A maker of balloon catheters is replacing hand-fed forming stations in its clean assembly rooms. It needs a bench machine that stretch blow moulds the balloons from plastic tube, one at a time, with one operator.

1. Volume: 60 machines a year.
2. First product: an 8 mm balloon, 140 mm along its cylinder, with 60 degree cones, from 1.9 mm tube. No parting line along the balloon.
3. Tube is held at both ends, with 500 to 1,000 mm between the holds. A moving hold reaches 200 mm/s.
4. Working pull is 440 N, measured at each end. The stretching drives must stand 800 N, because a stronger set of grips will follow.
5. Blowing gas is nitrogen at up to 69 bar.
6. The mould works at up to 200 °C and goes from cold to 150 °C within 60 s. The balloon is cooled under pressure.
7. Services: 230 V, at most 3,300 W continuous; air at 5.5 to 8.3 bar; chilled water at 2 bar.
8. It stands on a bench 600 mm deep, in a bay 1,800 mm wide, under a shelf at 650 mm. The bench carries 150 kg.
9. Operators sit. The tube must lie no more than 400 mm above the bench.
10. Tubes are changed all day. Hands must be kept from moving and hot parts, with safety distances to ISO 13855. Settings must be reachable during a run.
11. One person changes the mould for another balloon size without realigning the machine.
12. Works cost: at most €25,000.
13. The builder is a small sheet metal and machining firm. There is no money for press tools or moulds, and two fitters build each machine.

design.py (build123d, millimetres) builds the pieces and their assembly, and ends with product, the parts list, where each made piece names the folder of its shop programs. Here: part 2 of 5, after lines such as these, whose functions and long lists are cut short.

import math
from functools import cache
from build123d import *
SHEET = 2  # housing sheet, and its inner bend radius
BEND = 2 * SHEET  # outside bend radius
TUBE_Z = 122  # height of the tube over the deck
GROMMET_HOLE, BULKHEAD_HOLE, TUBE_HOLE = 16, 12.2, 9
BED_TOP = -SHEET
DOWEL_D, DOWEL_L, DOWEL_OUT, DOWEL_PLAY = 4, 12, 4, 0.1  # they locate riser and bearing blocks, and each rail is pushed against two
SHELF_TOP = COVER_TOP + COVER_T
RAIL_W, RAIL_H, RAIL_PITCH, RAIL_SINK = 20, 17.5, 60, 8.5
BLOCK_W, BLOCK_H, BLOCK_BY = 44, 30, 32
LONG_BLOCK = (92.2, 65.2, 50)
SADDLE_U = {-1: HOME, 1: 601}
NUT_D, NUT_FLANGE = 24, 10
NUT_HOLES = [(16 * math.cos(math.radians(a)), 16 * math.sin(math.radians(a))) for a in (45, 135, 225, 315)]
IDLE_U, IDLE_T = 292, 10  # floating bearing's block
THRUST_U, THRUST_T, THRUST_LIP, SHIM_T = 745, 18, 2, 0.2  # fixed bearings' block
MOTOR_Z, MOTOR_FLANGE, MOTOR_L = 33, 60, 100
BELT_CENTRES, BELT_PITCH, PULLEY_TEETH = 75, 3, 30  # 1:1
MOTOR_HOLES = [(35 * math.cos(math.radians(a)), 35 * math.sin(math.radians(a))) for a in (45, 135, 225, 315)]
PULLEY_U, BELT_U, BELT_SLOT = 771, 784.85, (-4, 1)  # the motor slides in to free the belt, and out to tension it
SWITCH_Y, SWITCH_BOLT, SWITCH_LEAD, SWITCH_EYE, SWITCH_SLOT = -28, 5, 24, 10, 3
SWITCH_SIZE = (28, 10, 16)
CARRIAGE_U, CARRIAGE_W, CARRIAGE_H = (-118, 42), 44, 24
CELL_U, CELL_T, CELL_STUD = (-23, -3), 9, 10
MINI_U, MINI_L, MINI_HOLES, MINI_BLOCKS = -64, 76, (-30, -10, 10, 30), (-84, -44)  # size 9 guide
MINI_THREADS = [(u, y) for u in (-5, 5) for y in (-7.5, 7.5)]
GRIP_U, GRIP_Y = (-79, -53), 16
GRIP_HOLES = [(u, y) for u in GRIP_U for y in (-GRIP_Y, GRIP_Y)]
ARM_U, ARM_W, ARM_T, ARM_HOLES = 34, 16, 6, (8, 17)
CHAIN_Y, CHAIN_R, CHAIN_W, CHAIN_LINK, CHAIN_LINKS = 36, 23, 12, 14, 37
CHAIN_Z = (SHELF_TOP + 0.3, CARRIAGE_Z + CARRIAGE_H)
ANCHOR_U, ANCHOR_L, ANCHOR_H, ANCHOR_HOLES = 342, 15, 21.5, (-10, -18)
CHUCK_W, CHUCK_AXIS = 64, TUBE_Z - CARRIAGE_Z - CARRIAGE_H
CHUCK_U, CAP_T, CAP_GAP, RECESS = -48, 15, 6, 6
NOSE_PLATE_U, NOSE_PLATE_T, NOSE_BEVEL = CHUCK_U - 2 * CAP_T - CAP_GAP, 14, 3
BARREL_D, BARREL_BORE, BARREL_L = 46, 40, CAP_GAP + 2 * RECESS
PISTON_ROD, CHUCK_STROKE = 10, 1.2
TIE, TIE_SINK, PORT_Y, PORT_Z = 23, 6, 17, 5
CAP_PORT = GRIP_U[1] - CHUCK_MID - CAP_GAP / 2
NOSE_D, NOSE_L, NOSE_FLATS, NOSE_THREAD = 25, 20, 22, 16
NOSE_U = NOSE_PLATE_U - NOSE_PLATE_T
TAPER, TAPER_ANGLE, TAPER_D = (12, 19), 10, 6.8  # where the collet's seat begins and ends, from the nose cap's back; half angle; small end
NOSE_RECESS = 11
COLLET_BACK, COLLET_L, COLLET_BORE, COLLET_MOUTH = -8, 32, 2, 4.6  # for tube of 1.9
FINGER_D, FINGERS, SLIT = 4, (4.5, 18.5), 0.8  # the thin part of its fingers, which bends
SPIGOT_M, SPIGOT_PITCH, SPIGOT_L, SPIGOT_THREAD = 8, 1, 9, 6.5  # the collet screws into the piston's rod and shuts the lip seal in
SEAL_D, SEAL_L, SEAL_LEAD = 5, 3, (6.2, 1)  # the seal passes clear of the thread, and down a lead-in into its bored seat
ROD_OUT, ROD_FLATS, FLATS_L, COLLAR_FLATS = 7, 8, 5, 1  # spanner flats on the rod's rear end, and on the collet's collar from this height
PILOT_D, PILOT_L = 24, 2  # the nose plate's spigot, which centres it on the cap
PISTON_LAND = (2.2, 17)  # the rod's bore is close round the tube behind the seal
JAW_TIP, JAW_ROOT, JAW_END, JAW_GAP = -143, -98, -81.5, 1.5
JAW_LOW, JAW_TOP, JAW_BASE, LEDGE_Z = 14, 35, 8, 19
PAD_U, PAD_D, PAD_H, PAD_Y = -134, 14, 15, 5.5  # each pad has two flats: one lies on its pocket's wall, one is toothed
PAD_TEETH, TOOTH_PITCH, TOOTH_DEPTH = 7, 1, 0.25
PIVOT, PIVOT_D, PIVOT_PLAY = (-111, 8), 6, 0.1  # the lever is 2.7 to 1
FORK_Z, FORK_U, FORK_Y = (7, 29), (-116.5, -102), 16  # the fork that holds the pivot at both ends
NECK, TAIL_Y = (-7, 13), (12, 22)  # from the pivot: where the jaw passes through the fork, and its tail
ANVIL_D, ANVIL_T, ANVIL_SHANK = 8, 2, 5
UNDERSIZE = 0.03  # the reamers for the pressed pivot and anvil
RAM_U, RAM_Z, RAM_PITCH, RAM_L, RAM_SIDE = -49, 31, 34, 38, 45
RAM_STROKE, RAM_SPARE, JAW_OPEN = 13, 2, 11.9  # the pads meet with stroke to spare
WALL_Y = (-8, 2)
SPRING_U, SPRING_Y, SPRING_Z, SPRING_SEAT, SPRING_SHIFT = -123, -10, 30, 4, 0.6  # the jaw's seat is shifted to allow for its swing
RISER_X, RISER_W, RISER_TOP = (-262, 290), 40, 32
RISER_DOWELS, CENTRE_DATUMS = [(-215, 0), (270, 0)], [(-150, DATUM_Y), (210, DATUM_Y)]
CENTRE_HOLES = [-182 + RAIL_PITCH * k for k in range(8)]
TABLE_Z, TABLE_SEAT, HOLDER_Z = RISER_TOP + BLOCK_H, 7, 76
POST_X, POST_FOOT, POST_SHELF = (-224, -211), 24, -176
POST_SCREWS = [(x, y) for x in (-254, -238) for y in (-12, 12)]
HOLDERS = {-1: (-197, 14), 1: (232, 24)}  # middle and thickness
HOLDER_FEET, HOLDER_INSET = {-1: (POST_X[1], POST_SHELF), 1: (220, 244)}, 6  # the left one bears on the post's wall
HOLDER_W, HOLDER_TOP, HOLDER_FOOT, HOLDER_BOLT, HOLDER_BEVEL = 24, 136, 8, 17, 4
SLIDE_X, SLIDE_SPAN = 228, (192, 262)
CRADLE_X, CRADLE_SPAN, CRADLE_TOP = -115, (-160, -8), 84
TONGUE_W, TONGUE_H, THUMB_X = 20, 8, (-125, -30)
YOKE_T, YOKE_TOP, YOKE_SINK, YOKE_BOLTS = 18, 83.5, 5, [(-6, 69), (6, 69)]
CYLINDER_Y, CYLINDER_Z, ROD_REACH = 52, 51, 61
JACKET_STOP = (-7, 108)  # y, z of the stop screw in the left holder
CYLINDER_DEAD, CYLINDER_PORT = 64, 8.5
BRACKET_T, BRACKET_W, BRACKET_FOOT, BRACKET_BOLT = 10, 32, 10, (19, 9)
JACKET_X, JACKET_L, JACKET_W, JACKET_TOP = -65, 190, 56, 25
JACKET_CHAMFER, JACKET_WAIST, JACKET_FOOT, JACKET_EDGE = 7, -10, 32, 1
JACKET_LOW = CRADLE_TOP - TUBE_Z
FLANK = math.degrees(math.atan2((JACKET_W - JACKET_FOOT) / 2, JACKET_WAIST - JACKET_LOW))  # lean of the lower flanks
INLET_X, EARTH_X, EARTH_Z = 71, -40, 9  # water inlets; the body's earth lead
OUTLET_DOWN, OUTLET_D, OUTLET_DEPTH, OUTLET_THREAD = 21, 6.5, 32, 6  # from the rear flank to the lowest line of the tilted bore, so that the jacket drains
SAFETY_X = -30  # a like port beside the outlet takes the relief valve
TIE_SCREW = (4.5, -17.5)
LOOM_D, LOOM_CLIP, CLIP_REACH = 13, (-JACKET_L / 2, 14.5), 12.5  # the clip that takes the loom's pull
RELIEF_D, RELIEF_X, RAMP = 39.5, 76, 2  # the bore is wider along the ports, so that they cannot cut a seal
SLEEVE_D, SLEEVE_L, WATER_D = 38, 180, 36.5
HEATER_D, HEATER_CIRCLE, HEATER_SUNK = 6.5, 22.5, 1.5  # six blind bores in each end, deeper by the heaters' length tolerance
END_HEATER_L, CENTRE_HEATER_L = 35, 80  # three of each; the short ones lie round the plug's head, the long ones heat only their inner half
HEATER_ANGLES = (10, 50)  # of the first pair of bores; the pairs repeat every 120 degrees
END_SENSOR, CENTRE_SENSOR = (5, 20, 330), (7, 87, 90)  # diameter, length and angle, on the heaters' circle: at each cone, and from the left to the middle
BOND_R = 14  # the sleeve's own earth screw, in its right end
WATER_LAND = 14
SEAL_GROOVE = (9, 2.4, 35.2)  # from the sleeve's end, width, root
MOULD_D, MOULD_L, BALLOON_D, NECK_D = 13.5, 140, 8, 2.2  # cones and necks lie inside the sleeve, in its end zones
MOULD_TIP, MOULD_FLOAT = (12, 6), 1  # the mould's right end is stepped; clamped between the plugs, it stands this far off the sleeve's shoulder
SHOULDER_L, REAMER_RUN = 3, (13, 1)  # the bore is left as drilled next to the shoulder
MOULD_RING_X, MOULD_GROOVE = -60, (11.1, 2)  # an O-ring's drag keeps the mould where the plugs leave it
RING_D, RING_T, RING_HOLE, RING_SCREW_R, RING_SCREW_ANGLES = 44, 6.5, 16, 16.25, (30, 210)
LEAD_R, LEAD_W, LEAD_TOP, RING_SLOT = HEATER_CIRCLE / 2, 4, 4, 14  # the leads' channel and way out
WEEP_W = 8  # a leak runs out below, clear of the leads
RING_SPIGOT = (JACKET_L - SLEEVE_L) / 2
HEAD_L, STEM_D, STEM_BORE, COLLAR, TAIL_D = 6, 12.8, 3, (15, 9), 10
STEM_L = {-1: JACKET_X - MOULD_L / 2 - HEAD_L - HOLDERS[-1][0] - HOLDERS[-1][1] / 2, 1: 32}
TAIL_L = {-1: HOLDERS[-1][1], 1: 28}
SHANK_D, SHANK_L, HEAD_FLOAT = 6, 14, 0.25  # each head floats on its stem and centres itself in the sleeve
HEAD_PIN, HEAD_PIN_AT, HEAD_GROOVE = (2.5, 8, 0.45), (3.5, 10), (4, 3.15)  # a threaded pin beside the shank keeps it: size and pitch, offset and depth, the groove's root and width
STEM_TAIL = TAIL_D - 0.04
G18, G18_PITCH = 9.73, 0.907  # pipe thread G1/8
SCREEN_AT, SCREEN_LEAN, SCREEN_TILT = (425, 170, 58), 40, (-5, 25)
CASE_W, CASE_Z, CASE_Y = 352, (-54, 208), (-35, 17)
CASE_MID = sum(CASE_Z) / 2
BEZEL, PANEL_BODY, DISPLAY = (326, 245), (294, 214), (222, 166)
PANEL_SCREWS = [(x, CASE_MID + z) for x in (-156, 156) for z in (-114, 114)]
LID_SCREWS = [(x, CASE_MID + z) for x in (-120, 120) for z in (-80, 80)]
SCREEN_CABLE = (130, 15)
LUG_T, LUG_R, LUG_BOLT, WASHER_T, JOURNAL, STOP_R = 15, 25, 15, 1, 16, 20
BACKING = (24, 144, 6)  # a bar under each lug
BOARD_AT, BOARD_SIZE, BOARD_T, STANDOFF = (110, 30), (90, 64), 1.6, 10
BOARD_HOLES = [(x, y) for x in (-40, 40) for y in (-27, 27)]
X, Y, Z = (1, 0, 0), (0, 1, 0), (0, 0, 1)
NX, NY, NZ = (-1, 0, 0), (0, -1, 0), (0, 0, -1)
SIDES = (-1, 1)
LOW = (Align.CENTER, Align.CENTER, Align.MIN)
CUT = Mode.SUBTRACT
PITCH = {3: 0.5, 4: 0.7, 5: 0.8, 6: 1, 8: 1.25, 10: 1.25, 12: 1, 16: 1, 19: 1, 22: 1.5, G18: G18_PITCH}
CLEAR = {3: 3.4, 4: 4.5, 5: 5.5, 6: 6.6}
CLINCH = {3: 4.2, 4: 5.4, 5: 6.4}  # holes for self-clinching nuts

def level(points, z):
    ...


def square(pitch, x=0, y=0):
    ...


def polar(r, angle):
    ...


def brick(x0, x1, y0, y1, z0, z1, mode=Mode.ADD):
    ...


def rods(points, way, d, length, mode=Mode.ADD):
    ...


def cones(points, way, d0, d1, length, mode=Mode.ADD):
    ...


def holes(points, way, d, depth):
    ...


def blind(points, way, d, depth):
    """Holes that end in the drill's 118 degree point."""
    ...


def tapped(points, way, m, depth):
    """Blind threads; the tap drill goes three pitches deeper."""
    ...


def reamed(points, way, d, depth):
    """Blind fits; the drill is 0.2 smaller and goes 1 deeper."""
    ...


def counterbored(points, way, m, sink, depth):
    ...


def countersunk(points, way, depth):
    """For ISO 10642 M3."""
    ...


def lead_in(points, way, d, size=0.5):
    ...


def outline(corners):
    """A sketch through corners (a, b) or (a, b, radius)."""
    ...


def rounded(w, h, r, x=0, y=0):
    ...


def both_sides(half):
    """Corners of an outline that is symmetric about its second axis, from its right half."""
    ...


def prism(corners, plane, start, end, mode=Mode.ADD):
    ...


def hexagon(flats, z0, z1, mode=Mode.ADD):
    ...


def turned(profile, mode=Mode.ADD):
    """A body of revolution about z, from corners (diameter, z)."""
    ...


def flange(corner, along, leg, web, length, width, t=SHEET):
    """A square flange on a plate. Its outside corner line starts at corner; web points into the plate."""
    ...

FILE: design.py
def make_chain_arm():
    with BuildPart() as arm:
        prism(rounded(ARM_W, 40, 2, y=CHAIN_Y + CHAIN_W / 2 - 19), Plane.XY, 0, ARM_T)
        holes([(0, y, 0) for y in (*ARM_HOLES, CHAIN_Y)], Z, CLEAR[3], ARM_T)
    return arm.part


def make_chain_anchor():
    """A hook that holds the chain's fixed end down; x runs along the chain."""
    top = CHAIN_Z[1] - SHELF_TOP
    with BuildPart() as anchor:
        brick(-ANCHOR_L / 2, ANCHOR_L / 2, ANCHOR_HOLES[1] - 4, CHAIN_W / 2, 0, ANCHOR_H)
        brick(-ANCHOR_L / 2, ANCHOR_L / 2, -CHAIN_W / 2 - 0.3, CHAIN_W / 2, 0, top, CUT)
        holes([(0, y, 0) for y in (0, *ANCHOR_HOLES)], Z, CLEAR[3], ANCHOR_H)
    return anchor.part


# ---------------------------------------------------------------- air chuck
def chuck_block(thickness):
    brick(0, thickness, -CHUCK_W / 2, CHUCK_W / 2, -CHUCK_AXIS, CHUCK_W / 2)


def make_chuck_cap():
    """An end of the chuck's cylinder; the barrel enters at x = 0. Front and rear are alike."""
    x = CAP_PORT
    with BuildPart() as cap:
        chuck_block(CAP_T)
        holes([(0, 0, 0)], X, BARREL_D, RECESS)
        lead_in([(0, 0, 0)], X, BARREL_D)
        holes([(0, 0, 0)], X, PISTON_ROD, CAP_T)
        lead_in([(RECESS, 0, 0)], X, PISTON_ROD)
        holes([(CAP_T, 0, 0)], NX, PILOT_D, PILOT_L)
        lead_in([(CAP_T, 0, 0)], NX, PILOT_D, 0.3)
        holes([(0, side * TIE, side * TIE) for side in SIDES], X, 5, CAP_T)
        holes([(0, -side * TIE, side * TIE) for side in SIDES], X, CLEAR[5], CAP_T)
        tapped([(x, side * GRIP_Y, -CHUCK_AXIS) for side in SIDES], Z, 4, 7)
        blind([(x, PORT_Y, CHUCK_W / 2)], NZ, 4.2, CHUCK_W / 2 - PORT_Z + 1)  # air way, down from the port and forward to the piston
        holes([(x, PORT_Y, CHUCK_W / 2)], NZ, 5, 6)
        blind([(RECESS, PORT_Y, PORT_Z)], X, 2.5, x - RECESS)
    return cap.part


def make_nose_plate():
    with BuildPart() as plate:
        chuck_block(NOSE_PLATE_T)
        chamfer(plate.faces().sort_by(Axis.X)[0].edges().sort_by(Axis.Z)[1:], NOSE_BEVEL)
        rods([(NOSE_PLATE_T, 0, 0)], X, PILOT_D - 0.02, PILOT_L - 0.2)
        holes([(0, 0, 0)], X, NOSE_THREAD, NOSE_PLATE_T + PILOT_L)  # M16 x 1
        counterbored([(0, side * TIE, side * TIE) for side in SIDES], X, 5, TIE_SINK, NOSE_PLATE_T)
    return plate.part


def grooved(d, root, z0, z1):
    return [(d, z0), (root, z0), (root, z1), (d, z1)]


BARREL_OUT = [(44.95, 0), (45.95, 0.5), *grooved(45.95, 43.6, 2, 4), *grooved(45.95, 43.6, BARREL_L - 4, BARREL_L - 2), (45.95, BARREL_L - 0.5), (44.95, BARREL_L)]
BARREL_IN = [(BARREL_BORE + 1, 0), (BARREL_BORE, 0.5), (BARREL_BORE, BARREL_L - 0.5), (BARREL_BORE + 1, BARREL_L)]


def make_chuck_barrel():
    with BuildPart() as barrel:
        turned(BARREL_OUT + BARREL_IN[::-1])
    return barrel.part


PISTON_BACK = CHUCK_U + ROD_OUT  # the rod's rear end; the piston's z runs toward the nose
PISTON_L = PISTON_BACK - (NOSE_U - COLLET_BACK)
PISTON_HUB = (PISTON_BACK - CHUCK_U + CAP_T - RECESS, PISTON_BACK - CHUCK_U + CAP_T - RECESS + BARREL_L - CHUCK_STROKE)
PISTON_SEALS = (12, 24, 37)
PISTON_OUT = [
    (8.95, 0), (9.95, 0.5), *grooved(9.95, 7.6, PISTON_SEALS[0] - 1, PISTON_SEALS[0] + 1), (9.95, PISTON_HUB[0]), (18, PISTON_HUB[0]), (18, PISTON_HUB[0] + 3),
    (38.9, PISTON_HUB[0] + 3), (39.9, PISTON_HUB[0] + 3.5), *grooved(39.9, 37.6, PISTON_SEALS[1] - 1, PISTON_SEALS[1] + 1), (39.9, PISTON_HUB[1] - 3.5), (38.9, PISTON_HUB[1] - 3),
    (18, PISTON_HUB[1] - 3), (18, PISTON_HUB[1]), (9.95, PISTON_HUB[1]), *grooved(9.95, 7.6, PISTON_SEALS[2] - 1, PISTON_SEALS[2] + 1), (9.95, PISTON_L - 0.5), (8.95, PISTON_L),
]


SEAL_MOUTH = PISTON_L - SPIGOT_L
SEAL_SEAT = [(SEAL_LEAD[0], SEAL_MOUTH + SEAL_LEAD[1]), (SEAL_D, SEAL_MOUTH), (SEAL_D, SEAL_MOUTH - SEAL_L)]


def spanner_flats(across, z0, z1):
    for side in SIDES:
        brick(side * across / 2, side * across, -across, across, z0, z1, CUT)


def make_chuck_piston():
    """Nitrogen passes through its rod into the tube. A spanner holds it while the collet or the gas fitting is turned."""
    with BuildPart() as piston:
        turned([(0, 0), *PISTON_OUT, (0, PISTON_L)])
        holes([(0, 0, 0)], Z, PISTON_LAND[0], PISTON_L)
        blind([(0, 0, 0)], Z, 5 - PITCH[5], PISTON_L - PISTON_LAND[1])
        holes([(0, 0, 0)], Z, 5, 5)
        turned([(0, SEAL_SEAT[0][1]), *SEAL_SEAT, (0, SEAL_SEAT[-1][1])], CUT)
        holes([(0, 0, PISTON_L)], NZ, SPIGOT_M - SPIGOT_PITCH, SPIGOT_L - SEAL_LEAD[1])
        holes([(0, 0, PISTON_L)], NZ, SPIGOT_M, SPIGOT_THREAD)
        spanner_flats(ROD_FLATS, 0, FLATS_L)
    return piston.part


SLEEVE_IN_CAP, COLLET_SLEEVE_L = 8, 18
COLLET_SLEEVE_BORE, SLEEVE_FLATS = 10.4, (14, 4)  # it clears the rod, which runs in the two caps only
COLLET_SLEEVE_OUT = [(NOSE_THREAD - 1.6, 0), (NOSE_THREAD, 0.8), (NOSE_THREAD, COLLET_SLEEVE_L - 0.8), (NOSE_THREAD - 1.6, COLLET_SLEEVE_L)]


def make_collet_sleeve():  # M16 x 1 all along
    """It is set in the nose plate with thread lock, and comes off with the plate."""
    with BuildPart() as sleeve:
        turned([(0, 0), *COLLET_SLEEVE_OUT, (0, COLLET_SLEEVE_L)])
        holes([(0, 0, 0)], Z, COLLET_SLEEVE_BORE, COLLET_SLEEVE_L)
        lead_in([(0, 0, 0)], Z, COLLET_SLEEVE_BORE)
        lead_in([(0, 0, COLLET_SLEEVE_L)], NZ, COLLET_SLEEVE_BORE)
        spanner_flats(SLEEVE_FLATS[0], COLLET_SLEEVE_L - SLEEVE_FLATS[1], COLLET_SLEEVE_L)
    return sleeve.part


def taper_d(z):
    """Diameter of the collet's seat, z from the nose cap's back."""
    return TAPER_D + 2 * (TAPER[1] - z) * math.tan(math.radians(TAPER_ANGLE))


NOSE_OUT = [(NOSE_D - 1, 0), (NOSE_D, 0.5), *grooved(NOSE_D, NOSE_D - 0.8, 2, 2.9), *grooved(NOSE_D, NOSE_D - 0.8, 4, 4.9), (NOSE_D, NOSE_L - 0.5), (NOSE_D - 1, NOSE_L)]
NOSE_IN = [(NOSE_THREAD, 0), (NOSE_THREAD, SLEEVE_IN_CAP + 1), (NOSE_THREAD - 1, SLEEVE_IN_CAP + 1), (NOSE_THREAD - 1, TAPER[0]), *[(taper_d(z), z) for z in TAPER], (NOSE_RECESS, TAPER[1]), (NOSE_RECESS, NOSE_L)]


def make_nose_cap():
    with BuildPart() as cap:
        turned(NOSE_OUT + NOSE_IN[::-1])
        spanner_flats(NOSE_FLATS, NOSE_L - 8, NOSE_L)
    return cap.part


COLLET_CONE = [(taper_d(z + COLLET_BACK) - 0.04, z) for z in (FINGERS[1], COLLET_L - 4)]
SPIGOT_ROOT = SPIGOT_M - 1.4 * SPIGOT_PITCH
COLLET_SPIGOT = [(4.1, -SPIGOT_L), (4.7, 0.3 - SPIGOT_L), (4.7, -6.2), (SPIGOT_ROOT, -6.2), (SPIGOT_M, -5.5), *grooved(SPIGOT_M, SPIGOT_ROOT, -1.5, 0)[:3]]
COLLET_D = COLLET_CONE[0][0]
COLLET_OUT = [(COLLET_D, 0), (COLLET_D, FINGERS[0]), *[(FINGER_D, z) for z in FINGERS], *COLLET_CONE, (COLLET_CONE[1][0], COLLET_L - 0.5), (COLLET_CONE[1][0] - 1, COLLET_L)]
MOUTH_L = (COLLET_MOUTH - COLLET_BORE) / 2 / math.tan(math.radians(30))  # a 60 degree cone leads the tube in
COLLET_STEP = 10  # behind this the bore is wider


def make_collet():
    """The piston pushes it into the taper, which closes its four fingers, and draws it out again; the tube's pull draws them tighter."""
    with BuildPart() as collet:
        turned([(COLLET_BORE, -SPIGOT_L), *COLLET_SPIGOT, *COLLET_OUT, (COLLET_MOUTH, COLLET_L), (COLLET_BORE, COLLET_L - MOUTH_L)])
        blind([(0, 0, -SPIGOT_L)], Z, PISTON_LAND[0], SPIGOT_L + COLLET_STEP)
        brick(-SLIT / 2, SLIT / 2, -5, 5, FINGERS[0], COLLET_L, CUT)
        brick(-5, 5, -SLIT / 2, SLIT / 2, FINGERS[0], COLLET_L, CUT)
        spanner_flats(ROD_FLATS, COLLAR_FLATS, FINGERS[0])  # they lie open with the nose plate off
    return collet.part


def make_tube_seal():  # the gas presses its lips onto the tube and the bore
    with BuildPart() as seal:
        turned([(1.8, 0), (2.6, 0), (3.5, 1.6), (4.4, 0), (5.3, 0), (5.3, 0.5), (SEAL_D, SEAL_L), (COLLET_BORE, SEAL_L), (1.8, 0.5)])
    return seal.part


# ---------------------------------------------------------------- sealing clamp
def pad_pocket(u, y, side, floor, top):
    """Open toward the tube, whose line is at y; the walls key the pad."""
    prism(rounded(PAD_D + 0.2, 4 * PAD_Y, 2.5, u, y), Plane.XY, floor, top, CUT)
    holes([(u, y + side * PAD_Y, floor)], NZ, 4, LEDGE_Z - JAW_LOW)


def make_clamp_body():
    half, (front, rear), (near, far) = CARRIAGE_W / 2, WALL_Y, FORK_U
    wall, face = RAM_SIDE / 2 - 1, -JAW_GAP
    with BuildPart() as body:
        brick(JAW_ROOT, RAM_U + RAM_SIDE / 2, -half, half, 0, JAW_BASE)
        prism([(JAW_END, -half), (JAW_END, half), (JAW_ROOT, half), (JAW_ROOT, FORK_Y, 5.5), (near, FORK_Y, 5), (near, -10, 5), (JAW_ROOT, -10, 5.5), (JAW_ROOT, -half)], Plane.XY, FORK_Z[0], JAW_LOW)
        brick(JAW_TIP, JAW_END, -half, face, JAW_LOW, JAW_TOP)
        prism([(JAW_TIP, -half), (JAW_END, -half), (JAW_END, face), (far, face, 5.5), (far, FORK_Y, 5), (near, FORK_Y, 5), (near, face, 5.5), (JAW_TIP, face)], Plane.XY, FORK_Z[1], JAW_TOP)
        pad_pocket(PAD_U, 0, -1, LEDGE_Z, JAW_TOP)
        brick(RAM_U - wall, RAM_U + wall, front, rear, 0, RAM_Z + RAM_SIDE / 2)
        holes([(RAM_U, front, RAM_Z)], Y, 18, rear - front)
        holes([(u, front, z) for u, z in square(RAM_PITCH, RAM_U, RAM_Z)], Y, 5, rear - front)
        holes([(*PIVOT, 0)], Z, PIVOT_D - UNDERSIZE, JAW_TOP)
        lead_in([(*PIVOT, JAW_TOP)], NZ, PIVOT_D - UNDERSIZE, 0.3)
        holes(level(GRIP_HOLES, 0), Z, 4, JAW_BASE)
        holes([(SPRING_U, SPRING_Y, SPRING_Z)], Y, SPRING_D + 0.5, -SPRING_Y)
    return body.part


def make_clamp_jaw():
    """The moving jaw, a lever; the origin is on its pivot, under it."""
    tip, pad, spring, ram = [u - PIVOT[0] for u in (JAW_TIP, PAD_U, SPRING_U + SPRING_SHIFT, RAM_U)]
    height, face, back, (front, rear) = JAW_TOP - JAW_LOW, JAW_GAP - PIVOT[1], CARRIAGE_W / 2 - 1 - PIVOT[1], TAIL_Y
    with BuildPart() as jaw:
        prism([(tip, face), (6, face, 6), (ram - 12, front, 6), (ram + 8, front), (ram + 8, rear, 2), (ram - 17, rear, 6), (NECK[1], back, 6), (tip, back, 2)], Plane.XY, 0, height)
        brick(*NECK, face, rear, FORK_Z[1] - JAW_LOW - 0.1, height, CUT)
        pad_pocket(pad, -PIVOT[1], 1, LEDGE_Z - JAW_LOW, height)
        holes([(0, 0, 0)], Z, PIVOT_D + PIVOT_PLAY, height)
        holes([(spring, face, SPRING_Z - JAW_LOW)], Y, SPRING_D + 1.5, SPRING_SEAT)
        reamed([(ram, front, RAM_Z - JAW_LOW)], Y, ANVIL_SHANK - UNDERSIZE, 6.5)
    return jaw.part


PAD_OUT = [(PAD_D - 1, 0), (PAD_D, 0.5), (PAD_D, PAD_H - 0.5), (PAD_D - 1, PAD_H)]
TEETH_X = [TOOTH_PITCH * (k - (PAD_TEETH - 1) / 2) for k in range(PAD_TEETH)]


def make_jaw_pad():
    """Its toothed flat, on +y, crimps the tube shut."""
    with BuildPart() as pad:
        turned([(CLEAR[4], 0), *PAD_OUT, (CLEAR[4], PAD_H)])
        for side in SIDES:
            brick(-PAD_D, PAD_D, side * PAD_Y, side * PAD_D, 0, PAD_H, CUT)
        for x in TEETH_X:
            prism([(x - TOOTH_DEPTH, PAD_Y), (x, PAD_Y - TOOTH_DEPTH), (x + TOOTH_DEPTH, PAD_Y)], Plane.XY, 0, PAD_H, CUT)
    return pad.part


SPRING_D, SPRING_WIRE, SPRING_FITTED, SPRING_FREE = 5, 0.6, 17.4, 21


def make_jaw_spring():
    with BuildPart() as spring:
        turned(grooved(SPRING_D, SPRING_D - 2 * SPRING_WIRE, 0, SPRING_FITTED))
    return spring.part


# ---------------------------------------------------------------- mould station
def make_rail_riser():
    with BuildPart() as riser:
        brick(*RISER_X, -RISER_W / 2, RISER_W / 2, BED_TOP, RISER_TOP)
        holes(level([(x, 0) for x in CENTRE_HOLES] + POST_SCREWS, BED_TOP), Z, CLEAR[5], RISER_TOP - BED_TOP)
        holes(level(CENTRE_DATUMS, BED_TOP), Z, DOWEL_D, RISER_TOP - BED_TOP)
        reamed(level(RISER_DOWELS, BED_TOP), Z, DOWEL_D + DOWEL_PLAY, DOWEL_OUT + 1)
    return riser.part


def holder_threads(side):
    a, b = HOLDER_FEET[side]
    return [(x, y * HOLDER_BOLT, HOLDER_Z) for x in (a + HOLDER_INSET, b - HOLDER_INSET) for y in SIDES]


def make_holder_post():
    a, b = POST_X
    side_view = [(RISER_X[0], RISER_TOP), (b, RISER_TOP), (b, TABLE_Z, 5.5), (POST_SHELF, TABLE_Z), (POST_SHELF, HOLDER_Z), (b, HOLDER_Z), (b, YOKE_TOP), (a, YOKE_TOP), (a, RISER_TOP + POST_FOOT, 5.5), (RISER_X[0], RISER_TOP + POST_FOOT)]
    with BuildPart() as post:
        prism(side_view, Plane.XZ, -BLOCK_W / 2, BLOCK_W / 2)
        holes(level(POST_SCREWS, RISER_TOP), Z, CLEAR[5], POST_FOOT)
        tapped(holder_threads(-1), NZ, 4, 9)
    return post.part


def table_holes(x, top):
    counterbored([(x + i * LONG_BLOCK[2] / 2, j * BLOCK_BY / 2, top) for i in SIDES for j in SIDES], NZ, 5, top - TABLE_Z - TABLE_SEAT, top - TABLE_Z)


def make_plug_slide():
    with BuildPart() as slide:
        brick(*SLIDE_SPAN, -BLOCK_W / 2, BLOCK_W / 2, TABLE_Z, HOLDER_Z)
        table_holes(SLIDE_X, HOLDER_Z)
        tapped(holder_threads(1), NZ, 4, 9)
        tapped([(SLIDE_SPAN[1], y, z) for y, z in YOKE_BOLTS], NX, 5, 13)
    return slide.part


CRADLE_FLOOR = CRADLE_TOP - TONGUE_H - 0.5
THUMB_Z = CRADLE_TOP - TONGUE_H / 2


def make_jacket_cradle():
    """The quick release: the jacket's tongue drops over a dowel, and two thumb screws press it to the front wall."""
    with BuildPart() as cradle:
        brick(*CRADLE_SPAN, -BLOCK_W / 2, BLOCK_W / 2, TABLE_Z, CRADLE_TOP)
        brick(*CRADLE_SPAN, -TONGUE_W / 2, TONGUE_W / 2 + 0.3, CRADLE_FLOOR, CRADLE_TOP, CUT)
        table_holes(CRADLE_X, CRADLE_TOP)
        holes([(CRADLE_X, 0, TABLE_Z)], Z, 6, CRADLE_TOP - TABLE_Z)
        lead_in([(CRADLE_X, 0, CRADLE_FLOOR)], NZ, 6)
        holes([(x, BLOCK_W / 2, THUMB_Z) for x in THUMB_X], NY, 5, BLOCK_W / 2)
        tapped([(CRADLE_SPAN[1], y, z) for y, z in YOKE_BOLTS], NX, 5, 13)
    return cradle.part


def make_rod_yoke():
    low, high, end = CYLINDER_Z - 11, CYLINDER_Z + 12, CYLINDER_Y + 12
    with BuildPart() as yoke:
        prism(both_sides([(26, TABLE_Z + 1, 5.5), (26, low), (end, low, 3), (end, high, 3), (34, high, 5.5), (34, YOKE_TOP, 2)]), Plane.YZ, 0, YOKE_T)
        holes([(0, side * CYLINDER_Y, CYLINDER_Z) for side in SIDES], X, 10.5, YOKE_T)
        counterbored([(YOKE_T, y, z) for y, z in YOKE_BOLTS], NX, 5, YOKE_SINK, YOKE_T)
    return yoke.part

def make_cylinder_bracket():
    with BuildPart() as bracket:
        brick(0, BRACKET_T, -BRACKET_W / 2, BRACKET_W / 2, 0, CYLINDER_Z + BRACKET_W / 2)
        brick(0, BRACKET_BOLT[0] + 9, -BRACKET_W / 2, BRACKET_W / 2, 0, BRACKET_FOOT)
        holes([(0, 0, CYLINDER_Z)], X, 22.5, BRACKET_T)  # for the M22 x 1.5 nose of ISO 6432
        holes([(BRACKET_BOLT[0], side * BRACKET_BOLT[1], 0) for side in SIDES], Z, CLEAR[5], BRACKET_FOOT)
    return bracket.part


def plug_holder(side):
    (middle, thickness), top, axis, half = HOLDERS[side], HOLDER_TOP - HOLDER_Z, TUBE_Z - HOLDER_Z, HOLDER_W / 2
    with BuildPart() as holder:
        brick(*[x - middle for x in HOLDER_FEET[side]], -BLOCK_W / 2, BLOCK_W / 2, 0, HOLDER_FOOT)
        prism(both_sides([(half, 0), (half, top - HOLDER_BEVEL), (half - HOLDER_BEVEL, top)]), Plane.YZ, -thickness / 2, thickness / 2)
        holes([(-thickness / 2, 0, axis)], X, TAIL_D, thickness)
        lead_in([(-thickness / 2, 0, axis)], X, TAIL_D)
        holes([(0, -half, axis)], Y, 4, half)
        if side < 0:
            holes([(-thickness / 2, JACKET_STOP[0], JACKET_STOP[1] - HOLDER_Z)], X, 4, thickness)
        holes([(x - middle, y, 0) for x, y, _ in holder_threads(side)], Z, CLEAR[4], HOLDER_FOOT)
    return holder.part


def make_left_plug_holder():
    return plug_holder(-1)


def make_right_plug_holder():
    return plug_holder(1)


JACKET_BORE = [(RELIEF_D, JACKET_L / 2), (SLEEVE_D, JACKET_L / 2 - RAMP), (SLEEVE_D, RELIEF_X + RAMP), (RELIEF_D, RELIEF_X)]
JACKET_SECTION = both_sides([(JACKET_FOOT / 2, JACKET_LOW), (JACKET_W / 2, JACKET_WAIST), (JACKET_W / 2, JACKET_TOP - JACKET_CHAMFER), (JACKET_W / 2 - JACKET_CHAMFER, JACKET_TOP)])
JACKET_OUTLET = Pos(0, JACKET_W / 2, JACKET_WAIST) * Rot(-90 - FLANK, 0, 0) * Pos(0, OUTLET_DOWN)
JACKET_DRAINS = [JACKET_OUTLET, Pos(SAFETY_X, 0) * JACKET_OUTLET]
G18_DRILL = 8.8
CLIP_SCREW = (LOOM_CLIP[0] + CLIP_REACH, LOOM_CLIP[1])


def make_jacket_body():  # hard anodised inside too; the chiller's water carries an inhibitor
    half = JACKET_L / 2
    with BuildPart() as body:
        prism(JACKET_SECTION, Plane.YZ, -half, half)
        chamfer(body.faces().filter_by(Axis.X).edges().filter_by(lambda e: e.center().Z > JACKET_LOW + 1), JACKET_EDGE)
        brick(-half, CRADLE_SPAN[1] - JACKET_X - 2, -TONGUE_W / 2, TONGUE_W / 2, JACKET_LOW - TONGUE_H, JACKET_LOW)
        bore = [(x, d / 2) for d, x in [(0, half), *JACKET_BORE]]
        revolve(outline(both_sides(bore)), Axis.X, mode=CUT)
        holes([(side * INLET_X, 0, JACKET_TOP) for side in SIDES], NZ, G18, JACKET_TOP)  # water in, G1/8
        with Locations(*JACKET_DRAINS):  # water out and relief valve, G1/8
            blind([(0, 0, 0)], NZ, OUTLET_D, OUTLET_DEPTH)
            blind([(0, 0, 0)], NZ, G18_DRILL, OUTLET_THREAD + 3)
            holes([(0, 0, 0)], NZ, G18, OUTLET_THREAD)
        blind([(CRADLE_X - JACKET_X, 0, JACKET_LOW - TONGUE_H)], Z, 6.1, 9)
        tapped([(EARTH_X, JACKET_W / 2, EARTH_Z)], NY, 4, 5)
        tapped([(*CLIP_SCREW, JACKET_TOP)], NZ, 4, 7)
        tapped([(*TIE_SCREW, JACKET_TOP)], NZ, 3, 7)
    return body.part


SLEEVE_FIT = SLEEVE_D - 0.25  # it rides on its two seals; at 200 C it grows 0.12, and an air gap stays as a heat break
SLEEVE_END = [(SLEEVE_FIT - 1, 0), (SLEEVE_FIT, 0.5), *grooved(SLEEVE_FIT, SEAL_GROOVE[2], SEAL_GROOVE[0], SEAL_GROOVE[0] + SEAL_GROOVE[1]), (SLEEVE_FIT, WATER_LAND), (WATER_D, WATER_LAND)]
SLEEVE_OUT = [(d, z - SLEEVE_L / 2) for d, z in SLEEVE_END] + [(d, SLEEVE_L / 2 - z) for d, z in SLEEVE_END[::-1]]
RING_SCREWS = [polar(RING_SCREW_R, a) for a in RING_SCREW_ANGLES]
HEATER_BORES = [[polar(HEATER_CIRCLE / 2, angle + 120 * k) for k in range(3)] for angle in HEATER_ANGLES]
INSERTS = {  # what lies in the sleeve's blind bores: diameter, length, and each copy's end and place
    "End heater": (HEATER_D, END_HEATER_L, [(side, place) for side in SIDES for place in HEATER_BORES[side > 0]]),
    "Centre heater": (HEATER_D, CENTRE_HEATER_L, [(side, place) for side in SIDES for place in HEATER_BORES[side < 0]]),
    "End thermocouple": (*END_SENSOR[:2], [(side, polar(HEATER_CIRCLE / 2, END_SENSOR[2])) for side in SIDES]),
    "Centre thermocouple": (*CENTRE_SENSOR[:2], [(-1, polar(HEATER_CIRCLE / 2, CENTRE_SENSOR[2]))]),
}
MOULD_STEP = MOULD_L / 2 - MOULD_TIP[1]
SHOULDER = (MOULD_STEP + MOULD_FLOAT, MOULD_STEP + MOULD_FLOAT + SHOULDER_L)  # it holds the mould back when the balloon is drawn out
UNREAMED = grooved(MOULD_D, REAMER_RUN[0], SHOULDER[0] - REAMER_RUN[1], SHOULDER[1] + REAMER_RUN[1])
SLEEVE_IN = [*UNREAMED[:2], *grooved(REAMER_RUN[0], MOULD_TIP[0], *SHOULDER), *UNREAMED[2:]]


def make_heater_sleeve():
    half = SLEEVE_L / 2
    with BuildPart() as sleeve:
        turned([(MOULD_D, -half), *SLEEVE_OUT, (MOULD_D, half), *SLEEVE_IN[::-1]])
        for d, length, bores in INSERTS.values():
            for side, place in bores:
                reamed([(*place, side * half)], (0, 0, -side), d, length + HEATER_SUNK)
        for side in SIDES:
            lead_in([(0, 0, side * half)], (0, 0, -side), MOULD_D)
            tapped(level(RING_SCREWS + [(0, BOND_R)] * (side > 0), side * half), (0, 0, -side), 3, 5.5)
    return sleeve.part


MOULD_FIT, TIP_FIT = MOULD_D - 0.02, MOULD_TIP[0] - 0.1
MOULD_WAIST = [MOULD_RING_X + side * MOULD_GROOVE[1] / 2 for side in SIDES]
MOULD_OUT = [
    (MOULD_FIT - 0.6, -MOULD_L / 2), (MOULD_FIT, 0.3 - MOULD_L / 2), *grooved(MOULD_FIT, MOULD_GROOVE[0], *MOULD_WAIST), (MOULD_FIT, MOULD_STEP - 2),
    (MOULD_FIT - 0.6, MOULD_STEP - 1.5), (MOULD_FIT - 0.6, MOULD_STEP), (TIP_FIT, MOULD_STEP), (TIP_FIT, MOULD_L / 2 - 0.3), (TIP_FIT - 0.6, MOULD_L / 2),
]


def make_mould_centre():
    """It slides in from the left. The right plug clamps it on the left one, so both parting faces bear the whole closing force."""
    with BuildPart() as mould:
        turned([(BALLOON_D, -MOULD_L / 2), *MOULD_OUT, (BALLOON_D, MOULD_L / 2)])
    return mould.part


RING_OUT = [(SLEEVE_FIT - 1, -RING_SPIGOT), (SLEEVE_FIT, 0.5 - RING_SPIGOT), (SLEEVE_FIT, 0), (RING_D, 0), (RING_D, RING_T - 0.5), (RING_D - 1, RING_T)]
RING_SLOTS = [(width, way * (LEAD_R + (width - LEAD_W) / 2), way * (RING_D / 2 + 4)) for width, way in ((RING_SLOT, 1), (WEEP_W, -1))]  # width, middle of the round end, far end


def end_ring(side):
    """It is screwed to the sleeve and keeps the heaters in; their leads run round a channel, walled off from the plug, and leave by the upper slot."""
    with BuildPart() as ring:
        turned([(RING_HOLE, -RING_SPIGOT), *RING_OUT, (RING_HOLE, RING_T)])
        lead_in([(0, 0, RING_T)], NZ, RING_HOLE, 1)
        turned(grooved(2 * LEAD_R + LEAD_W, 2 * LEAD_R - LEAD_W, -RING_SPIGOT, LEAD_TOP), CUT)
        for width, start, end in RING_SLOTS:
            holes([(0, start, -RING_SPIGOT)], Z, width, RING_SPIGOT + LEAD_TOP)
            brick(-width / 2, width / 2, start, end, -RING_SPIGOT, LEAD_TOP, CUT)
        countersunk([(side * x, y, RING_T) for x, y in RING_SCREWS], NZ, RING_T + RING_SPIGOT)
    return ring.part


def make_left_end_ring():
    return end_ring(-1)


def make_right_end_ring():
    return end_ring(1)


HEAD_D = MOULD_D - 0.05
HEAD_WAIST = [side * HEAD_GROOVE[1] / 2 - HEAD_PIN_AT[1] for side in SIDES]
HEAD_OUT = [(SHANK_D - 1, -SHANK_L), (SHANK_D, 0.5 - SHANK_L), *grooved(SHANK_D, HEAD_GROOVE[0], *HEAD_WAIST), (SHANK_D, 0), (HEAD_D, 0), (HEAD_D, HEAD_L - 0.5), (HEAD_D - 1, HEAD_L)]
HEAD_CONE = (BALLOON_D - NECK_D) / 2 / math.tan(math.radians(30))  # the balloon's cone, 60 degrees


def make_plug_head():
    with BuildPart() as head:
        turned([(NECK_D, -SHANK_L), *HEAD_OUT, (BALLOON_D, HEAD_L), (NECK_D, HEAD_L - HEAD_CONE)])
        lead_in([(0, 0, -SHANK_L)], Z, NECK_D, 0.8)
    return head.part


STEM_OUT = {
    side: [(STEM_TAIL - 1, -TAIL_L[side]), (STEM_TAIL, 0.5 - TAIL_L[side]), (STEM_TAIL, 0), (COLLAR[0], 0), (COLLAR[0], COLLAR[1]), (STEM_D, COLLAR[1]), (STEM_D, STEM_L[side])] for side in SIDES
}
STEM_SEAT, STEM_MOUTH = (SHANK_D + 2 * HEAD_FLOAT, SHANK_L + 0.5), 7


def plug_stem(side):
    length, tail = STEM_L[side], TAIL_L[side]
    with BuildPart() as stem:
        turned([(STEM_BORE, -tail), *STEM_OUT[side], (STEM_BORE, length)])
        cones([(0, 0, -tail)], Z, STEM_MOUTH, 0, STEM_MOUTH / 2 / math.tan(math.radians(30)), CUT)  # leads the tube in
        blind([(0, 0, length)], NZ, *STEM_SEAT)
        holes([(-STEM_D / 2, HEAD_PIN_AT[0], length - HEAD_PIN_AT[1])], X, HEAD_PIN[0], STEM_D)
    return stem.part


def make_plug_stem():
    return plug_stem(1)


def make_long_plug_stem():
    return plug_stem(-1)


# ---------------------------------------------------------------- touch screen
def make_screen_case():
    half, (low, high), (front, rear) = CASE_W / 2, CASE_Z, CASE_Y
    with BuildPart() as case:
        brick(BEND - half, half - BEND, front, front + SHEET, low + BEND, high - BEND)
        for side in SIDES:
            flange((side * half, front, low + BEND), Z, Y, (-side, 0, 0), high - low - 2 * BEND, rear - front)
            flange((BEND - half, front, CASE_Z[side > 0]), X, Y, (0, 0, -side), CASE_W - 2 * BEND, rear - front)
        prism(rounded(PANEL_BODY[0] + 2, PANEL_BODY[1] + 2, 1, y=CASE_MID), Plane.XZ, -front - SHEET, -front, CUT)
        holes([(x, front, z) for x, z in PANEL_SCREWS], Y, CLEAR[3], SHEET)
        holes([(-half, 0, 0)], X, JOURNAL + 0.2, CASE_W)
        with BuildSketch(Plane.YZ):  # the stop pins' slots
            with BuildLine():
                path = CenterArc((0, 0), STOP_R, 90 + SCREEN_LEAN - SCREEN_TILT[1], SCREEN_TILT[1] - SCREEN_TILT[0])
            SlotArc(path, 4.4)
        extrude(amount=half, both=True, mode=CUT)
    return case.part


def make_screen_lid():  # lies flat: y is the case's z
    with BuildPart() as lid:
        prism(rounded(CASE_W - 2 * SHEET - 1, CASE_Z[1] - CASE_Z[0] - 2 * SHEET - 1, 2, y=CASE_MID), Plane.XY, 0, SHEET)
        holes(level(LID_SCREWS, 0), Z, CLEAR[4], SHEET)
        holes([(*SCREEN_CABLE, 0)], Z, GROMMET_HOLE, SHEET)
    return lid.part


BOSS_OUT = [(26, -SHEET - 5), (26, -SHEET), (JOURNAL - 0.06, -SHEET), (JOURNAL - 0.06, LUG_T - 0.5), (JOURNAL - 1.06, LUG_T)]


def make_pivot_boss():
    with BuildPart() as boss:
        turned([(8, -SHEET - 5), *BOSS_OUT, (8, LUG_T)])  # M8 through
    return boss.part


def make_screen_lug():
    height = SCREEN_AT[2]
    with BuildPart() as lug:
        brick(-LUG_T / 2, LUG_T / 2, -LUG_R, LUG_R, 0, height)
        rods([(-LUG_T / 2, 0, height)], X, 2 * LUG_R, LUG_T)
        holes([(-LUG_T / 2, 0, height)], X, JOURNAL, LUG_T)
        lead_in([(-LUG_T / 2, 0, height)], X, JOURNAL)
        holes([(-LUG_T / 2, 0, height + STOP_R)], X, 4, LUG_T)
        tapped([(0, side * LUG_BOLT, 0) for side in SIDES], Z, 5, 12)
    return lug.part


def make_lug_backing():
    with BuildPart() as bar:
        prism(rounded(*BACKING[:2], 3), Plane.XY, 0, BACKING[2])
        holes([(0, side * LUG_BOLT, 0) for side in SIDES], Z, CLEAR[5], BACKING[2])
    return bar.part


def make_amplifier_board():
    with BuildPart() as board:
        brick(-BOARD_SIZE[0] / 2, BOARD_SIZE[0] / 2, -BOARD_SIZE[1] / 2, BOARD_SIZE[1] / 2, 0, BOARD_T)
        holes(level(BOARD_HOLES, 0), Z, 3.2, BOARD_T)
    return board.part


# ---------------------------------------------------------------- standard parts
SCREW_HEADS = {  # diameter, height, key
    "ISO4762": {3: (5.5, 3, 2.5), 4: (7, 4, 3), 5: (8.5, 5, 4), 6: (10, 6, 5)},
    "ISO7380": {3: (5.7, 1.65, 2), 4: (7.6, 2.2, 2.5), 5: (9.5, 2.75, 3), 6: (10.5, 3.3, 4)},
    "ISO10642": {3: (6.72, 1.86, 2)},
    "ISO4026": {2.5: (2.5, 0, 1.3), 4: (4, 0, 2)},
}


@cache
def make_screw(code):
    standard, size = code.split(" M")
    m, length = map(float, size.split("x"))
    d, k, key = SCREW_HEADS[standard][m]
    head, top = {
        "ISO4762": ([(m, 0), (d, 0), (d, k - 0.3), (d - 0.6, k)], k),
        "ISO7380": ([(m, 0), (d, 0), (d, 0.2 * k), (0.8 * d, 0.7 * k), (0.55 * d, k)], k),
        "ISO10642": ([(m, -k), (d, 0)], 0),
        "ISO4026": ([(m, 0)], 0),
    }[standard]
    with BuildPart() as screw:
        turned([(0, -length), (0.8 * m, -length), (m, 0.1 * m - length), *head, (0, top)])
        hexagon(key, top - 0.35 * m, top, CUT)
    return screw.part


def make_ring(bore, outside, width):
    """A bearing's ring, a washer or a sleeve."""
    with BuildPart() as ring:
        turned([(bore, 0), (outside, 0), (outside, width), (bore, width)])
    return ring.part


def make_nut(m, flats, height):
    with BuildPart() as nut:
        hexagon(flats, 0, height)
        holes([(0, 0, 0)], Z, m, height)
    return nut.part


def make_clinch_nut(m):
    d, height = {3: (6.3, 1.5), 4: (7.9, 2), 5: (8.7, 2)}[m]
    with BuildPart() as nut:
        turned([(m, -0.9), (CLINCH[m], -0.9), (CLINCH[m], 0), (d, 0), (d, height), (m, height)])
    return nut.part


def make_earth_stud():  # self-clinching, M4 x 10
    with BuildPart() as stud:
        turned([(0, 0), (4, 0), (4, 9.5), (3.1, 10), (0, 10)])
    return stud.part


def make_dowel(d, length):
    with BuildPart() as pin:
        turned([(0, 0), (0.8 * d, 0), (d, 0.1 * d), (d, length - 0.1 * d), (0.8 * d, length), (0, length)])
    return pin.part


def make_o_ring(bore, cord):
    with BuildPart() as ring:
        Torus((bore + cord) / 2, cord / 2)
    return ring.part


def make_circlip():  # DIN 471, 8 x 0.8
    with BuildPart() as clip:
        turned([(7.6, 0), (10.6, 0), (10.6, 0.8), (7.6, 0.8)])
        rods([(side * 2, 5.4, 0) for side in SIDES], Z, 3, 0.8)
        brick(-0.5, 0.5, 0, 8, 0, 0.8, CUT)
        holes([(side * 2, 5.6, 0) for side in SIDES], Z, 1.2, 0.8)
    return clip.part


def make_jaw_anvil():
    with BuildPart() as anvil:
        turned([(0, -6), (ANVIL_SHANK - 1, -6), (ANVIL_SHANK, -5.5), (ANVIL_SHANK, 0), (ANVIL_D, 0), (ANVIL_D, ANVIL_T), (0, ANVIL_T)])
    return anvil.part


def make_knob(d, height, hub, hub_l, m, length, fluted=True):
    """A knob or thumb screw on a stud, with a sunk cap."""
    with BuildPart() as knob:
        turned([(0, -length), (0.8 * m, -length), (m, 0.1 * m - length), (m, 0), (hub, 0), (hub, hub_l), (d, hub_l), (d, height, min(2, d / 20)), (0, height)])
        if fluted:
            holes(level([polar(0.52 * d, 20 * k) for k in range(18)], hub_l), Z, 0.08 * d, height)
        holes([(0, 0, height)], NZ, 0.6 * d, 0.4)
    return knob.part


def make_stud_mount(d, height, m, length):
    """A rubber foot or a buffer on a stud."""
    with BuildPart() as mount:
        turned([(0, -length), (m, -length), (m, 0), (d, 0), (0.9 * d, height, d / 20), (0, height)])
    return mount.part


def make_standoff():
    with BuildPart() as standoff:
        hexagon(5.5, 0, STANDOFF)
        rods([(0, 0, 0)], NZ, 3, 5)
        holes([(0, 0, STANDOFF)], NZ, 3, 6)
    return standoff.part


def make_grommet():
    with BuildPart() as grommet:
        turned([(12, -4), (15, -4), (17.5, -1.8), (GROMMET_HOLE, -1.8), (GROMMET_HOLE, 0), (21, 0), (21, 2.2, 1), (12, 2.2)])
    return grommet.part


# ---------------------------------------------------------------- guides, screws, belts and motors, for the most part
RAIL_SECTION = [(RAIL_W / 2, 0), (RAIL_W / 2, 5), (7.3, 7.7), (7.3, 10.5), (RAIL_W / 2, 13.2), (RAIL_W / 2, RAIL_H)]
BLOCK_GAP, SEAL_PEGS = 4.6, [(-16, 11), (16, 11)]


def make_rail(start, end, places):
    with BuildPart() as rail:
        prism(both_sides(RAIL_SECTION), Plane.YZ, start, end)
        holes(level([(x, 0) for x in places], RAIL_H), NZ, 9.5, RAIL_SINK)
        holes(level([(x, 0) for x in places], 0), Z, 6, RAIL_H)
    return rail.part


def rail_way(start, end):
    prism(both_sides([(y + 0.05, z + 0.05 * (z == RAIL_H)) for y, z in RAIL_SECTION]), Plane.YZ, start, end, CUT)


def block_holes(size):
    return [(i * size[2] / 2, j * BLOCK_BY / 2) for i in SIDES for j in SIDES]


def make_guide_block(size, with_seals):
    overall, steel, _ = size
    with BuildPart() as block:
        brick(-steel / 2, steel / 2, -BLOCK_W / 2, BLOCK_W / 2, BLOCK_GAP, BLOCK_H)
        for side in SIDES:
            brick(-steel / 2, steel / 2, side * (BLOCK_W / 2 - 1), side * BLOCK_W, 17, 20, CUT)
        if with_seals:
            brick(-overall / 2, overall / 2, 1 - BLOCK_W / 2, BLOCK_W / 2 - 1, BLOCK_GAP, BLOCK_H - 1)
        else:
            for side in SIDES:
                holes([(side * steel / 2, y, z) for y, z in SEAL_PEGS], (-side, 0, 0), 4, 4.5)
        rail_way(-overall / 2, overall / 2)
        holes(level(block_holes(size), BLOCK_H), NZ, 5, 6)
    return block.part


def make_block_seal():
    length = (LONG_BLOCK[0] - LONG_BLOCK[1]) / 2
    with BuildPart() as seal:
        prism(rounded(BLOCK_W - 2, BLOCK_H - BLOCK_GAP - 1, 2, y=(BLOCK_H + BLOCK_GAP - 1) / 2), Plane.YZ, 0, length)
        rail_way(0, length)
        rods([(0, y, z) for y, z in SEAL_PEGS], NX, 4, 4)
    return seal.part


def make_mini_rail():
    with BuildPart() as rail:
        brick(-MINI_L / 2, MINI_L / 2, -4.5, 4.5, 0, 6.5)
        holes([(u, 0, 0) for u in MINI_HOLES], Z, 3, 4.5)
    return rail.part


def make_mini_block():
    with BuildPart() as block:
        brick(-9.45, 9.45, -10, 10, 2, 10)
        brick(-14.45, 14.45, -9.7, 9.7, 2, 9.5)
        brick(-14.45, 14.45, -4.55, 4.55, 0, 6.55, CUT)
        holes(level(MINI_THREADS, 10), NZ, 3, 3)
    return block.part


SCREW_SEATS = (IDLE_U + IDLE_T - 1, THRUST_U + THRUST_LIP)  # the shoulders; the screw's z is u
SCREW_END = PULLEY_U + 20


def make_ball_screw():
    inner, outer = SCREW_SEATS
    with BuildPart() as screw:
        turned([(0, inner - 9.5), (7, inner - 9.5), (8, inner - 9), *grooved(8, 7.6, inner - 7.9, inner - 7), (8, inner), (12, inner), (12, outer), (10, outer), (10, PULLEY_U), (8, PULLEY_U), (8, SCREW_END), (0, SCREW_END)])
        brick(-4, 4, 3.5, 4, PULLEY_U, SCREW_END, CUT)
    return screw.part


def make_ball_nut():
    with BuildPart() as nut:
        turned([(12.1, -30), (NUT_D - 0.05, -30), (NUT_D - 0.05, 0), (40, 0), (40, NUT_FLANGE), (12.1, NUT_FLANGE)])
        for side in SIDES:
            brick(-20, 20, side * 15, side * 20, 0, NUT_FLANGE, CUT)
        holes(level(NUT_HOLES, 0), Z, CLEAR[4], NUT_FLANGE)
    return nut.part


def make_lock_nut():
    with BuildPart() as nut:
        turned([(10, 0), (15, 0), (15, 7), (10, 7)])
        for side in SIDES:
            brick(side * 6.5, side * 8, -8, 8, 2, 7, CUT)
    return nut.part


PITCH_R, BELT_LAND, BELT_BACK, BELT_W = PULLEY_TEETH * BELT_PITCH / (2 * math.pi), 0.38, 0.8, 9
PULLEY_HUB, PULLEY_SET = 7.5, 3.75


def make_pulley(bore):
    with BuildPart() as pulley:
        rods([(0, 0, PULLEY_HUB)], Z, 2 * (PITCH_R - BELT_LAND), 12.7)
        holes(level([polar(PITCH_R - BELT_LAND - 0.3, 90 + 360 * k / PULLEY_TEETH) for k in range(PULLEY_TEETH)], PULLEY_HUB), Z, 2, 12.7)
        rods([(0, 0, PULLEY_HUB), (0, 0, PULLEY_HUB + 11.5)], Z, 32, 1.2)
        rods([(0, 0, 0)], Z, 20, PULLEY_HUB)
        holes([(0, 0, 0)], Z, bore, 21)
        holes([(0, 0, PULLEY_SET)], Y, 4, 10)
    return pulley.part


def make_belt():
    r, count = PITCH_R - BELT_LAND - 0.25, BELT_CENTRES // BELT_PITCH
    runs = [(k * BELT_PITCH, side * r) for k in range(1, count) for side in SIDES]
    wraps = [(centre + way * x, y) for centre, way in ((0, 1), (BELT_CENTRES, -1)) for x, y in [polar(r, 90 + 360 * k / PULLEY_TEETH) for k in range(PULLEY_TEETH // 2 + 1)]]
    with BuildPart() as belt:
        with BuildSketch():
            with Locations((BELT_CENTRES / 2, 0)):
                SlotCenterToCenter(BELT_CENTRES, 2 * (PITCH_R + BELT_BACK))
                SlotCenterToCenter(BELT_CENTRES, 2 * (PITCH_R - BELT_LAND), mode=CUT)
            with Locations(*runs, *wraps):
                Circle(0.85)
        extrude(amount=BELT_W / 2, both=True)
    return belt.part


MOTOR_PLUGS, MOTOR_EAR = [(-10, -8), (10, -8)], 8


def make_servo_motor():
    side = MOTOR_FLANGE / 2
    with BuildPart() as motor:
        prism(rounded(MOTOR_FLANGE, MOTOR_FLANGE, 5), Plane.XY, -MOTOR_EAR, 0)
        prism(both_sides([(side - 10, -side), (side, 10 - side), (side, side - 10), (side - 10, side)]), Plane.XY, -MOTOR_L, -MOTOR_EAR)
        rods([(0, 0, 0)], Z, 50, 3)
        rods(level([(x, s * y) for x, y in MOTOR_PLUGS for s in SIDES], -MOTOR_L), NZ, 12, 8)
        holes([(0, 0, 3)], NZ, 11.1, 13)
        holes([(0, 0, -10)], NZ, 28, 55)
        holes(level(MOTOR_HOLES, 0), NZ, CLEAR[4], MOTOR_EAR)
        holes(level(MOTOR_HOLES, -MOTOR_EAR), NZ, 12, MOTOR_L)
    return motor.part


def make_motor_rotor():
    with BuildPart() as rotor:
        turned([(0, -64.9), (27.5, -64.9), (27.5, -10.1), (11, -10.1), (11, 28), (0, 28)])
        brick(-6, 6, 5, 6, 6, 28, CUT)
    return rotor.part


def make_limit_switch():
    """It senses the guide block's steel side across 1 mm, at the end away from its lead; its slots set where it trips."""
    with BuildPart() as switch:
        prism(rounded(*SWITCH_SIZE[:2], 1), Plane.XY, 0, SWITCH_SIZE[2])
        with BuildSketch():
            with GridLocations(2 * SWITCH_BOLT, 1, 2, 1):
                SlotCenterToCenter(SWITCH_SLOT, 3.2)
        extrude(amount=SWITCH_SIZE[2], mode=CUT)
    return switch.part


def make_load_cell():  # its z is the line of pull
    length = CELL_U[1] - CELL_U[0]
    with BuildPart() as cell:
        brick(-10, 10, -CELL_T / 2, CELL_T / 2, 0, length)
        for side, z in zip(SIDES, (3.5, length - 7.5)):  # the slots of the S
            brick(side * 10, side * 3.5, -CELL_T / 2, CELL_T / 2, z + 1.5, z + 2.5, CUT)
        rods([(0, 0, 0)], NZ, 4, CELL_STUD)
        holes([(0, 0, length)], NZ, 4, 7)
    return cell.part


CHAIN_NUT, NUT_SLOT = 8, (5.6, 2.6)  # the moving end's nut slides in from behind, and can neither turn nor drop: the slot's roof, width and height


def chain_point(side, s):
    """Place along a chain's middle line, s from its fixed end; x is u."""
    bend = math.pi * CHAIN_R
    rear = (CHAIN_LINKS * CHAIN_LINK - bend + SADDLE_U[side] + ARM_U - ANCHOR_U) / 2
    turn = min(max(s - rear, 0), bend) / CHAIN_R
    u = ANCHOR_U + min(s, rear) + CHAIN_R * math.sin(turn) - max(s - rear - bend, 0)
    return Location((side * u, CHAIN_Y + CHAIN_R * (1 + math.cos(turn))), -side * math.degrees(turn))


def make_cable_chain(side):
    """It comes harnessed with two air lines and the load cell's cable."""
    height = CHAIN_Z[1] - CHAIN_Z[0]
    pivots = [chain_point(side, s) for s in (0, CHAIN_LINKS * CHAIN_LINK)]
    links = [chain_point(side, (k + 0.5) * CHAIN_LINK) for k in range(CHAIN_LINKS)]
    link_edge = [(-side * 5, CHAIN_W / 2), (side * 5, CHAIN_W / 2), (side * CHAIN_LINK / 2, CHAIN_W / 2 - 2)]

    def edge(s):
        return [tuple((link * Pos(x, s * y)).position)[:2] for link in links for x, y in link_edge]

    with BuildPart() as chain:
        for z in (0, height - 2):  # side plates
            prism(edge(1) + edge(-1)[::-1], Plane.XY, z, z + 2)
        with Locations(*[link * Pos(0, s * (CHAIN_W - 2) / 2) for link in links for s in SIDES]):  # cross bars
            Box(7, 1.5, height, align=LOW)
        with Locations(*pivots):  # end brackets
            Box(ANCHOR_L, CHAIN_W, height, align=LOW)
        holes([pivots[0].position + Vector(0, 0, height)], NZ, 3, 12)
        with Locations(pivots[1]):
            holes([(0, 0, 0)], Z, CLEAR[3], height)
            brick(-NUT_SLOT[0] / 2, NUT_SLOT[0] / 2, -CHAIN_W / 2, 3.3, CHAIN_NUT - NUT_SLOT[1], CHAIN_NUT, CUT)
    return chain.part


# ---------------------------------------------------------------- air, gas and water parts
def make_round_cylinder(stroke):
    """ISO 6432, bore 25; the origin is on its shoulder, the ports are on -y."""
    length = CYLINDER_DEAD + stroke
    with BuildPart() as cylinder:
        turned([(0, -length), (30, -length), (30, 17 - length), (26.5, 17 - length), (26.5, -17), (30, -17), (30, 0), (22, 0), (22, 22), (10.1, 22), (10.1, -22), (25.1, -22), (25.1, 22 - length), (0, 22 - length)])
        for z in (-CYLINDER_PORT, CYLINDER_PORT - length):
            rods([(0, -9, z)], NY, 11, 18)  # flow control fittings
        for z in (-28, 28 - length):
            brick(-3, 3, -18, -13, z - 9, z + 9)  # reed switches
    return cylinder.part


ROD_END, ROD_THREAD = ROD_REACH + YOKE_T + 7, 32
ROD_EXTRA = ROD_END - 50  # ordered this much longer than the rod of ISO 6432


def make_cylinder_rod(stroke):
    """Its piston stands this far from the front cover."""
    back = 22 - CYLINDER_DEAD - stroke
    with BuildPart() as rod:
        turned([(0, back), (25, back), (25, back + 20), (10, back + 20), (10, ROD_END - 1), (8, ROD_END), (0, ROD_END)])
    return rod.part


RAM_PORTS = [(RAM_SIDE / 2, y, -z) for y, z in ((-6, 7), (6, RAM_L - 7))]
RAM_TIP = 13  # the rod's button, drawn back


def make_clamp_cylinder():
    with BuildPart() as cylinder:
        prism(rounded(RAM_SIDE, RAM_SIDE, 5), Plane.XY, -RAM_L, 0)
        for x in (-7, 7):  # sensor grooves
            for side in SIDES:
                brick(x - 2, x + 2, side * (RAM_SIDE / 2 - 3), side * RAM_SIDE, -RAM_L, 0, CUT)
        counterbored(level(square(RAM_PITCH), -RAM_L), Z, 5, 5, RAM_L)
        holes([(0, 0, -RAM_L)], Z, 33, 1.5)
        holes([(0, 0, -9)], NZ, 32.1, 8 + RAM_STROKE + RAM_SPARE)
        holes([(0, 0, 0)], NZ, 16.1, 9)
        holes(RAM_PORTS, NX, 5, 5)
    return cylinder.part


def make_clamp_piston():
    back = -17 - RAM_STROKE - RAM_SPARE
    with BuildPart() as piston:
        turned([(0, back), (32, back), (32, back + 8), (16, back + 8), (16, RAM_TIP - 8), (0, RAM_TIP - 8)])
        with Locations((0, 0, RAM_TIP - 8)):
            Sphere(8)
    return piston.part


ELBOW_OUT = (13, 0, 8)


def make_air_elbow():
    with BuildPart() as elbow:
        rods([(0, 0, 0)], NZ, 5, 4)
        hexagon(8, 0, 3)
        rods([(0, 0, 3)], Z, 8, 9)
        rods([ELBOW_OUT], NX, 7.5, ELBOW_OUT[0])
        holes([(0, 0, -4)], Z, 2, 13)
        holes([ELBOW_OUT], NX, 3.2, ELBOW_OUT[0] + 1)
    return elbow.part
